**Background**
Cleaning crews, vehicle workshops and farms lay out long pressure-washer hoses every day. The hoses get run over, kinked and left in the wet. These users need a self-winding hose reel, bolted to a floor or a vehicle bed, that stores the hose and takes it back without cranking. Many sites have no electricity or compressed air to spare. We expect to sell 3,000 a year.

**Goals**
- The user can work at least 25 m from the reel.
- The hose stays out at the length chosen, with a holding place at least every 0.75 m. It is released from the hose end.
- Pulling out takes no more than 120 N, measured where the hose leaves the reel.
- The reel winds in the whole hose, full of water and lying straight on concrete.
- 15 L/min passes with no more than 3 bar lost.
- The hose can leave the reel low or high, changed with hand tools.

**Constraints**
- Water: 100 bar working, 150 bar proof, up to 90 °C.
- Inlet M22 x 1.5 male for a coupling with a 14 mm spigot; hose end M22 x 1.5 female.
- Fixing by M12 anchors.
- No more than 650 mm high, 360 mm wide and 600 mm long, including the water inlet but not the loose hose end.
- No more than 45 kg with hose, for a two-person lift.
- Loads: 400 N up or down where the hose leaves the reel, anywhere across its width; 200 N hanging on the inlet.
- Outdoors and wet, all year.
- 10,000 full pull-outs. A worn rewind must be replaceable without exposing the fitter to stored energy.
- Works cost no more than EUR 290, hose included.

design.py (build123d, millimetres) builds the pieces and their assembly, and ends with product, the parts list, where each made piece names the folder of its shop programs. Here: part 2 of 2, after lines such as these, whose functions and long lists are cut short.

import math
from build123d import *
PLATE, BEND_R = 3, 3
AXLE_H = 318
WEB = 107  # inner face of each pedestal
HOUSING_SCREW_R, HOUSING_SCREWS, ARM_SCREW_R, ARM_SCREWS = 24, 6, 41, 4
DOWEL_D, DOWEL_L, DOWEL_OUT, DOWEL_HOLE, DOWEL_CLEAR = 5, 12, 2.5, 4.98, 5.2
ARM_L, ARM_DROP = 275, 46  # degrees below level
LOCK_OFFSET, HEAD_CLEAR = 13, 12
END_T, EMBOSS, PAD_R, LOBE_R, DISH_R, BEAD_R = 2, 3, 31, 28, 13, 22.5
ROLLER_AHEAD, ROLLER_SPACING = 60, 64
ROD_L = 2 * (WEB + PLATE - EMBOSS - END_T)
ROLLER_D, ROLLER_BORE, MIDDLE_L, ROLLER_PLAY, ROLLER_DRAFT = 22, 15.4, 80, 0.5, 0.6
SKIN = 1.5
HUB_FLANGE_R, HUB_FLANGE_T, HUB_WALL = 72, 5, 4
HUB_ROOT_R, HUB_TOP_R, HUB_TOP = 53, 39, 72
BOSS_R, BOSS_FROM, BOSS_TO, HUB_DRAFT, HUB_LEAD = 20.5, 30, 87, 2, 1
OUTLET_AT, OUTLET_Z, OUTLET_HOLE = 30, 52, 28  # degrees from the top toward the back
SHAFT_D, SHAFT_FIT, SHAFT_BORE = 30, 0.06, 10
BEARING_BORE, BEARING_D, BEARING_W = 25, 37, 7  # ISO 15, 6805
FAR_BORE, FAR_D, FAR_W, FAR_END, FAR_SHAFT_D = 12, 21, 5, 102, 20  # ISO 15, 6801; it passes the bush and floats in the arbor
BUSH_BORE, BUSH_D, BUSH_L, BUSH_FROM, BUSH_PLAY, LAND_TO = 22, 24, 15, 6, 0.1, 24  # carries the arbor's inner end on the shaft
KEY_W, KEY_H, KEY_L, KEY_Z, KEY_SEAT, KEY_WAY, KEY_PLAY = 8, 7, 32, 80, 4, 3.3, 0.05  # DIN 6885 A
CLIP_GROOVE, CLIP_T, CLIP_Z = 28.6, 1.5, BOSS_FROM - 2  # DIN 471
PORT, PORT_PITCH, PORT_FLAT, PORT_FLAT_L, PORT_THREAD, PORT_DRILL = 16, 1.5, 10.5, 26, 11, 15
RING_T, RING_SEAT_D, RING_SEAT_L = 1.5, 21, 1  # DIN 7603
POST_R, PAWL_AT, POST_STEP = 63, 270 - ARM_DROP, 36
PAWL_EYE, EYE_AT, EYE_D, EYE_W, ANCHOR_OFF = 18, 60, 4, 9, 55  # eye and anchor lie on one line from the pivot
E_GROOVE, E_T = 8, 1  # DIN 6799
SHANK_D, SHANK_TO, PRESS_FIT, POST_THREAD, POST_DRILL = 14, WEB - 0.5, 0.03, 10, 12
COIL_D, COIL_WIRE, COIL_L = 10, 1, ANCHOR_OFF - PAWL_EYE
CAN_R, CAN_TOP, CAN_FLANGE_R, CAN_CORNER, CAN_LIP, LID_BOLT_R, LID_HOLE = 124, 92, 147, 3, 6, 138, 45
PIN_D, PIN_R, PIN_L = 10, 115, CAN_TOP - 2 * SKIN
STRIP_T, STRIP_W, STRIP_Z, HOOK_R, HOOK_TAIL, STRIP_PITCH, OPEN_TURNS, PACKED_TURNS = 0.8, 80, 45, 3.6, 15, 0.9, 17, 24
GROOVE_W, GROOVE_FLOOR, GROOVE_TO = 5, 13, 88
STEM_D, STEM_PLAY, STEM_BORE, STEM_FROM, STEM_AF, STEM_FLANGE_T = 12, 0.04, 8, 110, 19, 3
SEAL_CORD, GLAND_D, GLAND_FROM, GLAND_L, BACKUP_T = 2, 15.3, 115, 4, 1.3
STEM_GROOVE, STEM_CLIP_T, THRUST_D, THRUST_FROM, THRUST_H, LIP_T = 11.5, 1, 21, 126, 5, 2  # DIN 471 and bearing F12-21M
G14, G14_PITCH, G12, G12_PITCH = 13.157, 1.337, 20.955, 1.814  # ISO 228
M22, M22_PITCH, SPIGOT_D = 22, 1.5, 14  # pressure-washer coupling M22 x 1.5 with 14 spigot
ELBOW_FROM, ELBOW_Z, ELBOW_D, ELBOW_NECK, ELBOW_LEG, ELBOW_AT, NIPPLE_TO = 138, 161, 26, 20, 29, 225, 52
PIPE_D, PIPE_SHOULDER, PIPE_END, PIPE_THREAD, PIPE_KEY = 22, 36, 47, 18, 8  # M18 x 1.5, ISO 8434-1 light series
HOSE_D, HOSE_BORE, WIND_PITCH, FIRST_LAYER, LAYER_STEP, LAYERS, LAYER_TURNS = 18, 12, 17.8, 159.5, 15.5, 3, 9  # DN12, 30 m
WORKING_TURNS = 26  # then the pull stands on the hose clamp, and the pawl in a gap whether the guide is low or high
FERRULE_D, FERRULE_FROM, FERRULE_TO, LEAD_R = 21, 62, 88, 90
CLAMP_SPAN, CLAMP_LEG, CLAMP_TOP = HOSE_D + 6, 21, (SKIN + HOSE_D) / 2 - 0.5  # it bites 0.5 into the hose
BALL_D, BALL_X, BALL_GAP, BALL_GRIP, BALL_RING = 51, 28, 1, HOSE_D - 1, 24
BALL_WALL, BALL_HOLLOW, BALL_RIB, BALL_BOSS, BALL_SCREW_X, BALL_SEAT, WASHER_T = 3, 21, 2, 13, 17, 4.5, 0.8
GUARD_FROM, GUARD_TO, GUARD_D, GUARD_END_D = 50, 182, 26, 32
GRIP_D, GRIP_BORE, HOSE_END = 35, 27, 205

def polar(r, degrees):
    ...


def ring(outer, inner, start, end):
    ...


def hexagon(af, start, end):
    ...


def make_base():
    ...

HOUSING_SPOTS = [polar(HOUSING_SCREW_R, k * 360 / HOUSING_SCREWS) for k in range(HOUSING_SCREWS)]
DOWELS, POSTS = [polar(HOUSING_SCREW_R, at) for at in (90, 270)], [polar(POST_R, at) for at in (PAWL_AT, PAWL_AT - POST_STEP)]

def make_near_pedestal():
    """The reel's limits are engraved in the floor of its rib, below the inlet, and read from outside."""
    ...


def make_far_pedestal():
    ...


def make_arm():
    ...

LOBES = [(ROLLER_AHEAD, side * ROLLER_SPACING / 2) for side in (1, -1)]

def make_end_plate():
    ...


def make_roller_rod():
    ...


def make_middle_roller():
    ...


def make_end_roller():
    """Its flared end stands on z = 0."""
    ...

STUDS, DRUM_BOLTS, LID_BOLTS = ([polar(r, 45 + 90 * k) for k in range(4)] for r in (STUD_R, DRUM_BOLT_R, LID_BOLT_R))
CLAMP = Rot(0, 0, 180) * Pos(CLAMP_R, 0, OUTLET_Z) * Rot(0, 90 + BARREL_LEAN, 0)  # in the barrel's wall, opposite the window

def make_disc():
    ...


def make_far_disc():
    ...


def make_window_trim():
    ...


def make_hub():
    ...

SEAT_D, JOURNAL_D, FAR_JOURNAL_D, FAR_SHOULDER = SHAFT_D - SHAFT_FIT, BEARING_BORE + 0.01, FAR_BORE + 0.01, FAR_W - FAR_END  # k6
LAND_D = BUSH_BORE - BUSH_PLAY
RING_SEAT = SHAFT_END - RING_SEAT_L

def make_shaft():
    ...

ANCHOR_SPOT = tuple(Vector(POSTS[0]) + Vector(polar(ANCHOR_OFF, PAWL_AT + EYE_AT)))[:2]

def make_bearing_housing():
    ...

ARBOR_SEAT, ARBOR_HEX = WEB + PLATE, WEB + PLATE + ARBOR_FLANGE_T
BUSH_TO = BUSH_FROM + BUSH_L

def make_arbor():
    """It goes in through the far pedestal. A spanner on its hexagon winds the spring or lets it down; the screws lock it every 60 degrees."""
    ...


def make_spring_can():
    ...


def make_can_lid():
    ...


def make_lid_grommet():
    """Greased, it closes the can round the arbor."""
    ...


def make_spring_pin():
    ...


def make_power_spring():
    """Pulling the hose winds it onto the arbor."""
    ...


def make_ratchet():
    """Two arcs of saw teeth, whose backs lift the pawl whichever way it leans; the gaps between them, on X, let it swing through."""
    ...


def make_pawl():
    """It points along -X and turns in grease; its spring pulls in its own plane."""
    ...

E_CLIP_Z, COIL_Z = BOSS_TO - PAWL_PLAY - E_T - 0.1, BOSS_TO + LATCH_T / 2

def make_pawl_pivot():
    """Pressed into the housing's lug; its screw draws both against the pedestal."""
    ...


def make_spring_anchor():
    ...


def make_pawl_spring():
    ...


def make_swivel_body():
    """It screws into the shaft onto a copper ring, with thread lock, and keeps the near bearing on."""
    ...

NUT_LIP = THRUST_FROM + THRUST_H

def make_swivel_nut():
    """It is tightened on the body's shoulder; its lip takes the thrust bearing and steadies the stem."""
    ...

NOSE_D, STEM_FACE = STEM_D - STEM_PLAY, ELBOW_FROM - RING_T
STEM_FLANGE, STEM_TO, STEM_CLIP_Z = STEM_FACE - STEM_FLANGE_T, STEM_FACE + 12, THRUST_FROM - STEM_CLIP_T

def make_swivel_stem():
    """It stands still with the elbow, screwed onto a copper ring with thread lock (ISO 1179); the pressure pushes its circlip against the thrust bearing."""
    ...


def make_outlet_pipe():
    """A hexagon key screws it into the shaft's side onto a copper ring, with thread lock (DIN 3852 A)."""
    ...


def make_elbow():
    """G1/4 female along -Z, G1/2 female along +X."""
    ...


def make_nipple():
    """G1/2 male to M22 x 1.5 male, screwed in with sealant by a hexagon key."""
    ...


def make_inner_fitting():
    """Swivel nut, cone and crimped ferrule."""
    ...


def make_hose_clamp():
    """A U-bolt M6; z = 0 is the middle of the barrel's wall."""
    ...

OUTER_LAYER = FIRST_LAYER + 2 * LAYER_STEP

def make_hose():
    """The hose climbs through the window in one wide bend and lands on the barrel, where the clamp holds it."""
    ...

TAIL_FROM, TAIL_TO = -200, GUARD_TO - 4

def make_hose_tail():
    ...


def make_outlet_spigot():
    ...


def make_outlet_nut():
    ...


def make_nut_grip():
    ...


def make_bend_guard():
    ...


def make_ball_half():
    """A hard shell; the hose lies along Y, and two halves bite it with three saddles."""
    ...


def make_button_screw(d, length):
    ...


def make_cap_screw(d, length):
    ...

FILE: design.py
def make_nut(d):
    af, metal, high = {4: (7, 3.2, 5), 5: (8, 4.7, 6.2), 6: (10, 5.2, 7)}[d]
    return hexagon(af, 0, metal) + ring(af - 0.6, d, 0, high) - Cylinder(d / 2, 3 * high)


def make_key():
    with BuildPart() as key:
        with BuildSketch():
            SlotOverall(KEY_L, KEY_W)
        extrude(amount=KEY_H)
        chamfer(key.edges().filter_by(Plane.XY), 0.3)
    return key.part


def make_circlip(d):
    inner, thick, lug, back, gap, wide, hole = {SHAFT_D: (CLIP_GROOVE / 2, CLIP_T, 5, 3.5, 4.2, 4, 2), STEM_D: (STEM_GROOVE / 2, STEM_CLIP_T, 3.3, 1.8, 3.3, 3.4, 1.7)}[d]
    across = (gap + wide) / 2
    with BuildPart() as clip:
        with BuildSketch() as flat:
            with Locations((0, 0.2 * back)):
                Circle(inner + 0.8 * back)
            with Locations((-across, -0.6 * inner), (across, -0.6 * inner)):
                Rectangle(wide, inner + lug, align=(Align.CENTER, Align.MAX))
            Circle(inner + lug, mode=Mode.INTERSECT)
            Circle(inner, mode=Mode.SUBTRACT)
            Rectangle(gap, inner + 2 * lug, align=(Align.CENTER, Align.MAX), mode=Mode.SUBTRACT)
            fillet(flat.vertices(), 0.15 * back)
            with Locations((0, -math.sqrt((inner + lug - hole) ** 2 - across**2))), GridLocations(2 * across, 0, 2, 1):
                Circle(hole / 2, mode=Mode.SUBTRACT)  # for the pliers
        extrude(amount=thick)
    return clip.part


def make_backup_ring():
    return ring(GLAND_D, STEM_D, -BACKUP_T, 0) - Pos(GLAND_D / 2, 0, -BACKUP_T / 2) * Rot(60, 0, 0) * Box(6, 0.2, 6)


def make_pawl_clip():
    return ring(16, E_GROOVE, 0, E_T) - Pos(8, 0) * Box(16, 6.5, 3 * E_T)


if __name__ == "__main__":
    axle = Pos(0, 0, AXLE_H)
    near, far = axle * Rot(0, -90, 0), axle * Rot(0, 90, 0) * Rot(0, 0, 180)
    sides = ((near, -1), (far, 1))
    spin = lambda degrees: Rot(0, 0, degrees)
    up, flip = lambda z: Pos(0, 0, z), Rot(180, 0, 0)
    around = lambda r, count, start=0: [Pos(*polar(r, start + k * 360 / count)) for k in range(count)]
    arms = [side * spin(way * (90 + ARM_DROP)) for side, way in sides]
    plates = [arm * Pos(ARM_L, 0) * spin(-way * ARM_DROP) for arm, (_, way) in zip(arms, sides)]
    rods = [plates[0] * Pos(*at) for at in LOBES]
    drum, can = near * spin(OUTLET_AT), far * spin(180 - OUTLET_AT)
    bearing, far_bearing, clamp = near * up(WEB - BEARING_W), far * up(FAR_END - FAR_W), drum * CLAMP
    outlet = drum * up(OUTLET_Z) * Rot(0, 90, 0)
    elbow = near * spin(ELBOW_AT) * up(ELBOW_Z)
    pivot = near * spin(PAWL_AT) * Pos(POST_R, 0)
    coil = pivot * spin(EYE_AT) * Pos(PAWL_EYE, 0, COIL_Z) * Rot(0, 90, 0)
    pin = can * Pos(PIN_R, 0)
    tip = plates[0].position
    reach = math.sqrt((BALL_D / 2 + ROLLER_D / 2 + 0.05) ** 2 - (ROLLER_SPACING / 2) ** 2)
    ball = Pos(BALL_X, tip.Y - ROLLER_AHEAD - reach, tip.Z)
    tail = ball * Rot(90, 0, 0)
    halves = [ball, ball * Rot(0, 180, 0)]
    arm_screws = [arm * at for arm in arms for at in around(ARM_SCREW_R, ARM_SCREWS, 45)]
    tip_screws, lock_screws = ([arm * Pos(x, 0) for arm in arms] for x in (ARM_L, ARM_L - LOCK_OFFSET))
    drum_bolts, studs, lid_bolts = ([side * Pos(*at) for at in spots] for side, spots in ((drum, DRUM_BOLTS), (drum, STUDS), (can, LID_BOLTS)))

    arm, plate, rod, end_roller, middle_roller, half = make_arm(), make_end_plate(), make_roller_rod(), make_end_roller(), make_middle_roller(), make_ball_half()
    m6, m6_short, m5, rod_screw, ball_screw = make_button_screw(6, 16), make_button_screw(6, 12), make_button_screw(5, 12), make_cap_screw(6, 16), make_cap_screw(4, 16)
    nut6, nut5, nut4, washer, port_seal = make_nut(6), make_nut(5), make_nut(4), ring(9, 4.3, 0, WASHER_T), ring(20, 16.2, 0, RING_T)
    stud, short_stud, dowel = (Cylinder(d / 2, length, align=(Align.CENTER, Align.CENTER, Align.MIN)) for d, length in ((6, 20), (6, 12), (DOWEL_D, DOWEL_L)))

    assembly = Compound(children=[
        make_base(),  # Base-1
        near * up(WEB) * make_near_pedestal(),  # Near pedestal-1
        far * up(WEB) * make_far_pedestal(),  # Far pedestal-1
        *[at * up(WEB + PLATE) * arm for at in arms],  # Arm
        *[at * up(ROD_L / 2) * plate for at in plates],  # End plate
        *[at * up(-ROD_L / 2) * rod for at in rods],  # Roller rod
        *[at * middle_roller for at in rods],  # Middle roller
        *[at * way * up(ROLLER_PLAY - ROD_L / 2) * end_roller for at in rods for way in (flip, Pos())],  # End roller
        drum * make_disc(),  # Disc-1
        can * make_far_disc(),  # Far disc-1
        drum * make_window_trim(),  # Window trim-1
        drum * make_hub(),  # Hub-1
        drum * make_shaft(),  # Shaft-1
        drum * Pos(KEY_SEAT - SHAFT_D / 2, 0, KEY_Z) * Rot(0, -90, 0) * make_key(),  # Key-1
        drum * up(CLIP_Z) * make_circlip(SHAFT_D),  # Circlip-1
        near * make_bearing_housing(),  # Bearing housing-1
        *[near * Pos(*at, WEB + DOWEL_OUT - DOWEL_L) * dowel for at in DOWELS],  # Dowel
        can * make_arbor(),  # Arbor-1
        can * up(BUSH_FROM) * ring(BUSH_D, BUSH_BORE, 0, BUSH_L),  # Arbor bush-1
        bearing * ring(28.8, BEARING_BORE, 0, BEARING_W),  # Bearing inner ring-1
        bearing * ring(BEARING_D, 29.3, 0, BEARING_W),  # Bearing outer ring-1
        far_bearing * ring(14.9, FAR_BORE, 0, FAR_W),  # Far bearing inner ring-1
        far_bearing * ring(FAR_D, 15.4, 0, FAR_W),  # Far bearing outer ring-1
        can * make_spring_can(),  # Spring can-1
        can * up(CAN_TOP) * make_can_lid(),  # Can lid-1
        can * up(CAN_TOP) * make_lid_grommet(),  # Lid grommet-1
        pin * up(2 * SKIN) * make_spring_pin(),  # Spring pin-1
        pin * up(SKIN) * short_stud,  # Pin stud-1
        can * up(STRIP_Z) * make_power_spring(),  # Power spring-1
        near * spin(PAWL_AT) * up(BOSS_TO) * make_ratchet(),  # Ratchet-1
        pivot * up(BOSS_TO) * make_pawl(),  # Pawl-1
        pivot * make_pawl_pivot(),  # Pawl pivot-1
        pivot * up(E_CLIP_Z + 0.1) * make_pawl_clip(),  # Pawl clip-1
        near * Pos(*ANCHOR_SPOT) * make_spring_anchor(),  # Spring anchor-1
        coil * make_pawl_spring(),  # Pawl spring-1
        near * make_swivel_body(),  # Swivel body-1
        near * make_swivel_nut(),  # Swivel nut-1
        near * make_swivel_stem(),  # Swivel stem-1
        near * up(STEM_CLIP_Z) * make_circlip(STEM_D),  # Stem circlip-1
        near * up(THRUST_FROM) * ring(THRUST_D - 0.2, STEM_D, 0, THRUST_H - 1.5),  # Thrust bearing-1
        near * up(NUT_LIP) * ring(THRUST_D, STEM_D + 0.2, -1.5, 0),  # Thrust race-1
        near * up(GLAND_FROM + GLAND_L - BACKUP_T - SEAL_CORD / 2) * Torus((NOSE_D + GLAND_D) / 4, SEAL_CORD / 2),  # Swivel seal-1
        near * up(GLAND_FROM + GLAND_L) * make_backup_ring(),  # Back-up ring-1
        near * up(STEM_FACE) * ring(18, 14.2, 0, RING_T),  # Elbow seal-1
        elbow * make_elbow(),  # Elbow-1
        elbow * Rot(0, 90, 0) * make_nipple(),  # Nipple-1
        outlet * make_outlet_pipe(),  # Outlet pipe-1
        *[at * port_seal for at in (outlet * up(PORT_FLAT), near * up(RING_SEAT))],  # Port seal
        outlet * make_inner_fitting(),  # Inner fitting-1
        drum * make_hose(),  # Hose-1
        clamp * make_hose_clamp(),  # Hose clamp-1
        *[clamp * Pos(side * CLAMP_SPAN / 2, 0, -SKIN / 2 - 0.08) * flip * nut6 for side in (1, -1)],  # Clamp nut
        tail * make_hose_tail(),  # Hose tail-1
        tail * make_outlet_spigot(),  # Outlet spigot-1
        tail * make_outlet_nut(),  # Outlet nut-1
        tail * make_nut_grip(),  # Nut grip-1
        tail * make_bend_guard(),  # Bend guard-1
        *[at * half for at in halves],  # Ball half
        *[at * Pos(BALL_SCREW_X, 0, BALL_SEAT) * washer for at in halves],  # Ball washer
        *[at * Pos(BALL_SCREW_X, 0, BALL_SEAT + WASHER_T) * ball_screw for at in halves],  # Ball screw
        *[at * Pos(-BALL_SCREW_X, 0, BALL_SEAT) * nut4 for at in halves],  # Ball nut
        *[side * Pos(*at, z) * m5 for side, z in ((near, WEB + PLATE), (far, ARBOR_HEX)) for at in HOUSING_SPOTS],  # Housing screw
        *[at * up(WEB + 2 * PLATE) * m6 for at in arm_screws + tip_screws],  # Arm screw
        *[at * up(WEB) * flip * nut6 for at in arm_screws],  # Arm nut
        *[at * up(WEB + PLATE - END_T) * flip * nut6 for at in tip_screws],  # Arm nut
        *[at * up(WEB + 2 * PLATE) * m5 for at in lock_screws],  # Lock screw

        *[at * up(WEB + PLATE - END_T) * flip * nut5 for at in lock_screws],  # Lock nut
        *[at * way * up(ROD_L / 2 + END_T) * rod_screw for at in rods for way in (Pos(), flip)],  # Rod screw
        *[near * Pos(*at, WEB + PLATE) * m6_short for at in POSTS],  # Post screw
        *[at * flip * up(SKIN) * m6_short for at in drum_bolts],  # Drum screw
        *[at * up(SKIN) * nut6 for at in drum_bolts],  # Drum nut
        *[at * up(-2 * SKIN) * stud for at in studs],  # Can stud
        *[at * up(SKIN + HUB_FLANGE_T) * nut6 for at in studs],  # Stud nut
        *[at * up(CAN_TOP + SKIN) * m6_short for at in [*lid_bolts, pin]],  # Lid screw
        *[at * up(CAN_TOP - SKIN) * flip * nut6 for at in lid_bolts],  # Lid nut
    ])

    def copies(piece, count):
        return [f"{piece}-{k + 1}" for k in range(count)]

    def made(material, finish, *names):
        return {name: {"folder": name.lower().replace(" ", "_"), "material": material, "finish": finish} for name in names}

    def bought(what, material, finish, grams, **more):
        return {"bought": what, "material": material, "finish": finish, "grams": grams, **more}

    def thread(male, d, pitch, start, end, axis=(0, 0, 1)):
        return {"male": male, "d": d, "pitch": pitch, "from": Vector(axis) * start, "to": Vector(axis) * end}

    def put(names, way, travel):
        return {"put": names if isinstance(names, list) else [names], "from": way, "travel": travel}

    def point(place, x=0, y=0, z=0):
        return (place * Pos(x, y, z)).position

    def heading(place):
        return place.z_axis.direction

    def both_sides(names, way, travel):
        """The first half of the copies comes along the way, the second half against it."""
        return [put(names[:len(names) // 2], way, travel), put(names[len(names) // 2:], -way, travel)]

    def fits(*rounds, flats=(), **more):
        return {"general": "ISO 2768-mK", "features": [*[{"at": at, "size": size, "ra": ra} for at, size, ra in rounds], *[{"at": at, "place": 0.02} for at in flats]], **more}

    GREY, BLACK, DARK = "#4b4e4d paint", "black plastic", "#2e2f30 zinc flake steel"

    LEFT, RIGHT, UP, FRONT = Vector(-1, 0, 0), Vector(1, 0, 0), Vector(0, 0, 1), Vector(0, -1, 0)
    radial, inlet = heading(outlet), elbow * Rot(0, 90, 0)
    sleeves = {f"roller {k + 1}": (name, rod) for k, (name, rod) in enumerate(zip(copies("Middle roller", 2) + copies("End roller", 4), rods + [rods[0]] * 2 + [rods[1]] * 2))}
    hose_nut = "pressure-washer hose end M22 x 1.5 female with grip, 250 bar"
    arm_bolts, arm_nuts, housing_screws = copies("Arm screw", 10), copies("Arm nut", 10), copies("Housing screw", 12)
    thrust_bearing = "thrust ball bearing F12-21M, 12 x 21 x 5, greased"
    journals = [[JOURNAL_D / 2, 0, WEB - 3], [FAR_JOURNAL_D / 2, 0, 3 - FAR_END]]
    per_turn = 2 * math.pi * (FIRST_LAYER + LAYER_STEP)

    product = {
        "name": "Spring-return hose reel",
        "yearly": 3000,
        "pieces": {
            **made("mild steel S235", GREY, "Base", "Near pedestal", "Far pedestal", "Arm"),
            **made("steel DC01", GREY, "Disc", "Far disc", "Spring can", "Can lid"),
            **made("steel DC01", "#cdbf9a zinc steel", "End plate"),
            **made("aluminium A380", GREY, "Hub"),
            **made("free-cutting steel 11SMnPb30", "zinc steel", "Roller rod", "Spring pin", "Arbor", "Pawl pivot", "Spring anchor"),
            **made("mild steel S235", DARK, "Bearing housing"),
            **made("steel C45", DARK, "Ratchet", "Pawl"),
            **made("stainless steel 303", "stainless steel", "Shaft", "Outlet pipe"),
            **made("stainless steel 420", "stainless steel", "Swivel stem"),  # bar as sold, hardened and tempered: 1.4021 +QT800, yield 600 MPa
            **made("brass C360", "brass", "Swivel nut", "Nipple"),
            **made("brass C360", "nickel", "Swivel body"),
            **made("acetal (POM)", BLACK, "Middle roller", "End roller"),
            **made("PA6", BLACK, "Ball half"),
            **made("rubber EPDM", "black rubber", "Bend guard"),  # 60 Shore A
            "Power spring": bought("prestressed power spring 80 x 0.8 x 21 m, 7 to 14.5 N m over 26 turns and 2 to spare, hooked ends, greased, in a keeper ring", "spring steel", "blackened steel", 10550),
            **made("stainless steel 304", "stainless steel", "Pawl spring"),  # hard-drawn spring wire
            "Hose": bought("compact pressure-washer hose DN12 (1SC), one steel braid, bend radius 90, 30 m, 160 bar, 130 C", "rubber EPDM with wire braid", "black rubber", 8500),
            "Hose tail": bought("free end of the same hose", "rubber EPDM with wire braid", "black rubber", 110),
            "Inner fitting": bought("crimped hose fitting DN12, swivel nut M18 x 1.5", "stainless steel", "stainless steel", 85, threads=[thread(False, PIPE_THREAD, 1.5, PIPE_SHOULDER + 2, PIPE_END)]),
            "Hose clamp": bought("U-bolt hose clamp M6, 18 inside", "steel", "zinc steel", 17,
                                 threads=[{"male": True, "d": 6, "pitch": 1, "from": [x, 0, 3], "to": [x, 0, CLAMP_TOP - CLAMP_LEG]} for x in (CLAMP_SPAN / 2, -CLAMP_SPAN / 2)]),
            "Outlet spigot": bought(hose_nut, "stainless steel", "stainless steel", 55),
            "Outlet nut": bought(hose_nut, "brass", "brass", 40, threads=[thread(False, M22, M22_PITCH, GUARD_TO + 9, HOSE_END)]),
            "Nut grip": bought(hose_nut, "PA6", BLACK, 9),
            "Elbow": bought("reducing elbow G1/4 x G1/2 female, 250 bar", "brass", "nickel", 135,
                            threads=[thread(False, G14, G14_PITCH, ELBOW_FROM - ELBOW_Z, ELBOW_FROM - ELBOW_Z + 13), thread(False, G12, G12_PITCH, ELBOW_LEG, ELBOW_LEG - 14, (1, 0, 0))]),
            "Window trim": bought("U edge trim for 1.5 sheet", "rubber EPDM", "dark grey rubber", 6),
            "Lid grommet": bought("rubber grommet for a 45 mm hole, 45 x 36, 1.5 mm panel", "rubber EPDM", "black rubber", 6, flexible=True),
            "Swivel seal": {"bought": f"ORING {STEM_D}x{SEAL_CORD}", "material": "rubber EPDM"},  # 90 Shore A, in silicone grease
            "Back-up ring": bought("scarf-cut back-up ring 12 x 15.3 x 1.3", "PTFE", "white plastic", 0.2, flexible=True),
            "Port seal": bought("flat sealing ring DIN 7603 16 x 20 x 1.5, copper, for M16", "copper, annealed", "copper", 1.4),
            "Elbow seal": bought("flat sealing ring DIN 7603 14 x 18 x 1.5, copper, for M14", "copper, annealed", "copper", 1.3),
            "Thrust bearing": bought(thrust_bearing, "stainless steel 440C", "stainless steel", 4),  # shaft washer and caged balls
            "Thrust race": bought(thrust_bearing, "stainless steel 440C", "stainless steel", 2.5),
            "Stem circlip": bought("shaft circlip DIN 471 12 x 1, groove 11.5 x 1.1", "stainless spring steel 301", "stainless steel", 0.5, flexible=True),
            # The bearings are sealed on both sides, 2RS
            **{f"Bearing {name} ring": {"bought": "BEARING 6805"} for name in ("inner", "outer")},
            **{f"Far bearing {name} ring": {"bought": "BEARING 6801"} for name in ("inner", "outer")},
            "Arbor bush": bought("plain bush 22 x 24 x 15, plastic, to 130 C", "filled PA6 with solid lubricant", "dark grey plastic", 1.6),
            "Key": bought("parallel key DIN6885 A 8 x 7 x 32, steel C45", "steel C45", "steel", 13),
            "Circlip": bought("shaft circlip DIN 471 30 x 1.5, groove 28.6 x 1.6", "spring steel", "blackened spring steel", 3, flexible=True),
            "Pawl clip": {"bought": "DIN6799 8"},
            "Can stud": {"bought": "STUD M6x20"},  # self-clinching; its flush head is not drawn
            "Pin stud": {"bought": "STUD M6x12"},
            **{name: {"bought": size, "material": "stainless steel A2", "finish": "stainless steel"}
               for name, size in (("Ball screw", "ISO4762 M4x16"), ("Ball washer", "ISO7089 M4"), ("Ball nut", "ISO10511 M4"), ("Dowel", f"ISO2338 {DOWEL_D}x{DOWEL_L}"))},
            # Screws without a nylon-insert nut go in with thread lock
            "Rod screw": {"bought": "ISO4762 M6x16", "finish": DARK},
            "Arm screw": {"bought": "ISO7380 M6x16", "finish": DARK},
            "Lock nut": {"bought": "ISO7040 M5"},
            **{name: {"bought": "ISO7380 M5x12", "finish": DARK} for name in ("Housing screw", "Lock screw")},
            **{name: {"bought": "ISO7380 M6x12", "finish": DARK} for name in ("Post screw", "Drum screw", "Lid screw")},
            **{name: {"bought": "ISO7040 M6"} for name in ("Arm nut", "Drum nut", "Stud nut", "Lid nut", "Clamp nut")},
        },
        "bodies": {
            "frame": ["Base-1"],
            "drum": ["Hub-1", "Shaft-1", "Key-1", "Circlip-1", "Ratchet-1", "Disc-1", "Far disc-1", "Window trim-1", "Bearing inner ring-1", "Far bearing inner ring-1",
                     "Spring can-1", "Can lid-1", "Lid grommet-1", "Spring pin-1", "Pin stud-1", "Swivel body-1", "Swivel nut-1", "Swivel seal-1", "Back-up ring-1", "Thrust race-1",
                     "Outlet pipe-1", "Inner fitting-1", "Hose-1", "Hose clamp-1", *copies("Clamp nut", 2), *copies("Port seal", 2), *copies("Lid screw", 5),
                     *[name for piece in ("Drum screw", "Drum nut", "Can stud", "Stud nut", "Lid nut") for name in copies(piece, 4)]],
            "pawl": ["Pawl-1"],
            "inlet": ["Swivel stem-1", "Stem circlip-1", "Thrust bearing-1", "Elbow seal-1", "Elbow-1", "Nipple-1"],
            "hose end": ["Hose tail-1", "Outlet spigot-1", "Bend guard-1", *[name for piece in ("Ball half", "Ball screw", "Ball washer", "Ball nut") for name in copies(piece, 2)]],
            "hose nut": ["Outlet nut-1", "Nut grip-1"],
            **{body: [name] for body, (name, _) in sleeves.items()},
        },
        "joins": [
            ["Near pedestal-1", "Base-1", "weld"], ["Far pedestal-1", "Base-1", "weld"],  # MIG fillets, in a jig with a mandrel through both axle holes
            *[[name, "Spring can-1", "press"] for name in [*copies("Can stud", 4), "Pin stud-1"]],
            *[[name, "Shaft-1", "press"] for name in ("Bearing inner ring-1", "Far bearing inner ring-1")],
            *[[name, "Bearing housing-1", "press"] for name in ["Pawl pivot-1", "Spring anchor-1", *copies("Dowel", 2)]],
            ["Arbor bush-1", "Arbor-1", "press"],
            ["Window trim-1", "Disc-1", "snap"], ["Lid grommet-1", "Can lid-1", "snap"],
            ["Inner fitting-1", "Hose-1", "crimp"], ["Hose clamp-1", "Hose-1", "clamp"],
            ["Nut grip-1", "Outlet nut-1", "snap"],  # sold moulded onto the knurled nut
            ["Outlet spigot-1", "Hose tail-1", "crimp"], ["Bend guard-1", "Outlet spigot-1", "press"],
            *[[name, "Hose tail-1", "clamp"] for name in copies("Ball half", 2)],
        ],
        "joints": [
            {"name": "drum", "type": "hinge", "on": "frame", "moves": "drum", "at": axle.position, "axis": LEFT, "range": [0, WORKING_TURNS * 360]},  # from the ball at the rollers to all the hose out
            # In use the supply hose holds the elbow still while the drum turns; without it, the seal's friction keeps its place
            {"name": "swivel", "type": "hinge", "on": "drum", "moves": "inlet", "at": point(near, z=GLAND_FROM), "axis": LEFT, "holds_by": ["Swivel seal-1", "Swivel stem-1"]},
            {"name": "pawl", "type": "hinge", "on": "frame", "moves": "pawl", "at": point(pivot, z=COIL_Z), "axis": RIGHT, "range": [-60, 60]},
            {"name": "pull", "type": "slide", "on": "frame", "moves": "hose end", "at": ball.position, "axis": FRONT, "range": [0, WORKING_TURNS * per_turn], "slack": True},
            {"name": "hose nut", "type": "hinge", "on": "hose end", "moves": "hose nut", "at": point(tail, z=GUARD_TO + 4), "axis": FRONT},
            *[{"name": body, "type": "hinge", "on": "frame", "moves": body, "at": rod.position, "axis": LEFT} for body, (_, rod) in sleeves.items()],
        ],
        "stops": [{"joint": "pull", "at": 0, "between": ["Ball half-1", "Middle roller-1"]}],
        "couples": [{"follows": "pull", "drive": "drum", "ratio": per_turn / 360, "cable": True}],
        "followers": [{"joint": "pawl", "between": ["Pawl-1", "Ratchet-1"], "pushed": True}],
        "springs": [
            {"copy": "Power spring-1", "from": ["frame", point(can, GROOVE_FLOOR + 0.5, HOOK_R, STRIP_Z)], "to": ["drum", point(pin, 0, -PIN_D / 2, STRIP_Z)]},
            {"copy": "Pawl spring-1", "from": ["pawl", point(coil)], "to": ["frame", point(coil, z=COIL_L)]},
        ],
        "cables": [{"d": HOSE_D, "finish": "black rubber", "through": [
            ["drum", [BALL_X, 40, AXLE_H - FIRST_LAYER - LAYER_STEP]], ["frame", [BALL_X, 0, AXLE_H - OUTER_LAYER], FRONT], ["hose end", point(tail, z=TAIL_FROM), FRONT]]}],
        "order": [
            {"put": ["Base-1"]},
            put(["Near pedestal-1", "Far pedestal-1"], UP, 20),
            {"group": "can", "steps": [
                {"put": ["Spring can-1"]},
                put(copies("Can stud", 4), RIGHT, 100),
                put("Pin stud-1", LEFT, 20),
                put("Spring pin-1", RIGHT, 100),
                put("Power spring-1", RIGHT, 100),  # pushed out of its keeper ring
                put("Can lid-1", RIGHT, 20),
                put(copies("Lid screw", 5), RIGHT, 20),
                put(copies("Lid nut", 4), LEFT, 20),
                put("Lid grommet-1", RIGHT, 10)]},
            {"group": "latch", "steps": [
                {"put": ["Bearing housing-1"]},
                put(copies("Dowel", 2), LEFT, 15),
                put(["Pawl pivot-1", "Spring anchor-1"], RIGHT, 15),
                put("Pawl-1", RIGHT, 15),
                put("Pawl clip-1", point(pivot, -1) - point(pivot), 15),
                put("Pawl spring-1", RIGHT, 15)]},
            {"group": "drum", "steps": [
                {"put": ["Shaft-1"]},
                put("Key-1", -radial, 15),
                put("Ratchet-1", RIGHT, 210),
                put("Hub-1", RIGHT, 210),
                put("Circlip-1", RIGHT, 150),
                put("Port seal-1", radial, 60),
                put("Outlet pipe-1", radial, 60),
                put("Disc-1", RIGHT, 220),
                {"put": ["Window trim-1"], "in_place": "opened"},
                put("Far disc-1", RIGHT, 120),
                put(copies("Drum screw", 4), RIGHT, 20),
                put(copies("Drum nut", 4), LEFT, 20),
                put("@can", RIGHT, 130),
                put(copies("Stud nut", 4), LEFT, 20),
                put(["Far bearing inner ring-1", "Far bearing outer ring-1"], RIGHT, 15),
                put("@latch", LEFT, 30),
                put(["Bearing inner ring-1", "Bearing outer ring-1"], LEFT, 15)]},
            {"put": ["@drum"], "path": [RIGHT * 3.5, UP * 400]},  # lowered clear of both pedestals, then slid onto the dowels
            {"group": "arbor", "steps": [
                {"put": ["Arbor-1"]},
                put("Arbor bush-1", LEFT, 20)]},
            put("@arbor", RIGHT, 110),  # turned until the spring's hook drops into its groove
            put(housing_screws[:6] + copies("Post screw", 2), LEFT, 20),
            put("Port seal-2", LEFT, 15),
            {"group": "swivel body", "steps": [
                {"put": ["Swivel body-1"]},
                put("Back-up ring-1", LEFT, 15),
                put("Swivel seal-1", LEFT, 15)]},
            put("@swivel body", LEFT, 30),
            {"group": "swivel", "steps": [
                {"put": ["Elbow-1"]},
                put("Nipple-1", heading(inlet), 20),
                put("Elbow seal-1", RIGHT, 10),
                put("Swivel stem-1", RIGHT, 20),
                put("Swivel nut-1", RIGHT, 30),
                put(["Thrust race-1", "Thrust bearing-1"], RIGHT, 25),
                put("Stem circlip-1", RIGHT, 20)]},
            *both_sides(copies("Arm", 2), LEFT, 40),
            put([name for name, at in zip(arm_nuts, arm_screws) if abs(at.position.Y) < 10], -FRONT, 300),
            put([name for name, at in zip(arm_nuts, arm_screws) if abs(at.position.Y) > 10], UP, 300),
            *both_sides(arm_bolts[:8], LEFT, 20),
            put("@swivel", LEFT, 25),
            {"group": "guide", "steps": [
                {"put": ["End plate-1"]},
                put(copies("Roller rod", 2), RIGHT, 20),
                put(["Rod screw-1", "Rod screw-3"], LEFT, 20),
                put(["End roller-1", "End roller-3"], RIGHT, 220),
                put(copies("Middle roller", 2), RIGHT, 160),
                put(["End roller-2", "End roller-4"], RIGHT, 80),
                put("End plate-2", RIGHT, 20),
                put(["Rod screw-2", "Rod screw-4"], RIGHT, 20)]},
            put("@guide", FRONT, 80),
            *both_sides([arm_bolts[8], "Lock screw-1", arm_bolts[9], "Lock screw-2"], LEFT, 20),
            *both_sides([arm_nuts[8], "Lock nut-1", arm_nuts[9], "Lock nut-2"], RIGHT, 12),
            # The hose comes with its fitting crimped on, goes through guide and window, is clamped, and is wound on by hand with the spring slack
            put("Inner fitting-1", radial, 15),
            put("Hose clamp-1", heading(clamp), 25),
            {"put": ["Hose-1"], "in_place": "wound"},
            {"put": copies("Clamp nut", 2), "path": [-heading(clamp) * 30, -FRONT * 140, LEFT * 140]},
            {"group": "hose end", "steps": [
                {"put": ["Hose tail-1"]},
                put("Bend guard-1", FRONT, 160),
                {**put(["Outlet spigot-1", "Outlet nut-1", "Nut grip-1"], FRONT, 40), "aside": {"Bend guard-1": -FRONT * 60}},  # crimped with the guard pushed back
                *both_sides(copies("Ball half", 2), UP, 20),
                *both_sides(copies("Ball nut", 2), UP, 20),
                *both_sides(copies("Ball washer", 2), UP, 20),
                *both_sides(copies("Ball screw", 2), UP, 30)]},
            put("@hose end", FRONT, 250),
            put(housing_screws[6:], RIGHT, 20),  # with the ball at the rollers, a spanner has wound the arbor 6.5 turns and holds it
        ],
        "show": [
            {"move": {"drum": 283.5, "swivel": -283.5}, "seconds": 2},  # pull out
            {"move": {"pawl": 42.6}, "seconds": 0.7},  # the pawl drops behind a tooth and holds
            {"move": {"drum": 360, "swivel": -360}, "seconds": 0.8},  # pull on to the gap
            {"move": {"pawl": 0}, "seconds": 0.3},  # its spring sets it straight
            {"move": {"drum": 0, "swivel": 0}, "seconds": 2},  # the power spring winds in
            {"move": {"pawl": 0}, "seconds": 0.2},
        ],
        "spec": {
            "size": [None, None, 573], "grams": 35000, "use": "outdoor, wet",
            "mates": [["Nipple-1", "M22x1.5"], ["Outlet nut-1", "M22x1.5"]],
            "flows": [{"of": "water", "bar": 100, "in": start, "out": end, "bore": 8} for start, end in (
                (point(inlet, z=NIPPLE_TO - 16), point(outlet, z=FERRULE_TO - 4)), (point(tail, z=TAIL_FROM + 15), point(tail, z=HOSE_END - 10)))],
            "loads": [*[{"in": name, "bar": 100} for name in ("Swivel body-1", "Shaft-1", "Outlet pipe-1")],
                      {"joint": "drum", "newton_metres": 14.5}, {"on": "Middle roller-1", "newtons": 400, "way": UP}, {"on": "Elbow-1", "newtons": 200, "way": -UP}],
        },
        "tolerances": {
            "Shaft": fits(*[(at, "js6", 0.8) for at in journals], ([0, SEAT_D / 2, CLIP_Z + 6], "h8", 1.6), ([0, LAND_D / 2, -BUSH_FROM], "h9", 0.8), datums=journals,
                          flats=[[KEY_SEAT / 2 - SHAFT_D / 2, side * KEY_W / 2, KEY_Z] for side in (1, -1)]),
            "Hub": fits(([0, SHAFT_D / 2, HUB_TOP], "H8", 1.6)),
            "Bearing housing": fits(([BEARING_D / 2, 0, WEB - 3], "H7", 1.6), ([POSTS[0][0] + SHANK_D / 2, POSTS[0][1], WEB - 3], "H7", 1.6)),
            "Pawl pivot": fits(([(SHANK_D + PRESS_FIT) / 2, 0, WEB - 5], "h7", 1.6)),
            "Arbor": fits(([-FAR_D / 2, 0, FAR_END - 3], "H7", 1.6), ([-BUSH_D / 2, 0, BUSH_TO - 3], "H7", 1.6)),
            "Swivel body": fits(([STEM_D / 2, 0, GLAND_FROM - 2], "H7", 0.8), ([GLAND_D / 2, 0, GLAND_FROM + GLAND_L / 2], "H9", 1.6)),
            "Swivel nut": fits(([(STEM_D + 0.1) / 2, 0, NUT_LIP + LIP_T / 2], "H8", 1.6)),
            "Swivel stem": fits(([NOSE_D / 2, 0, GLAND_FROM], "h6", 0.2)),
        },
        "stands": False,
        "mounted": ["Base-1"],
    }
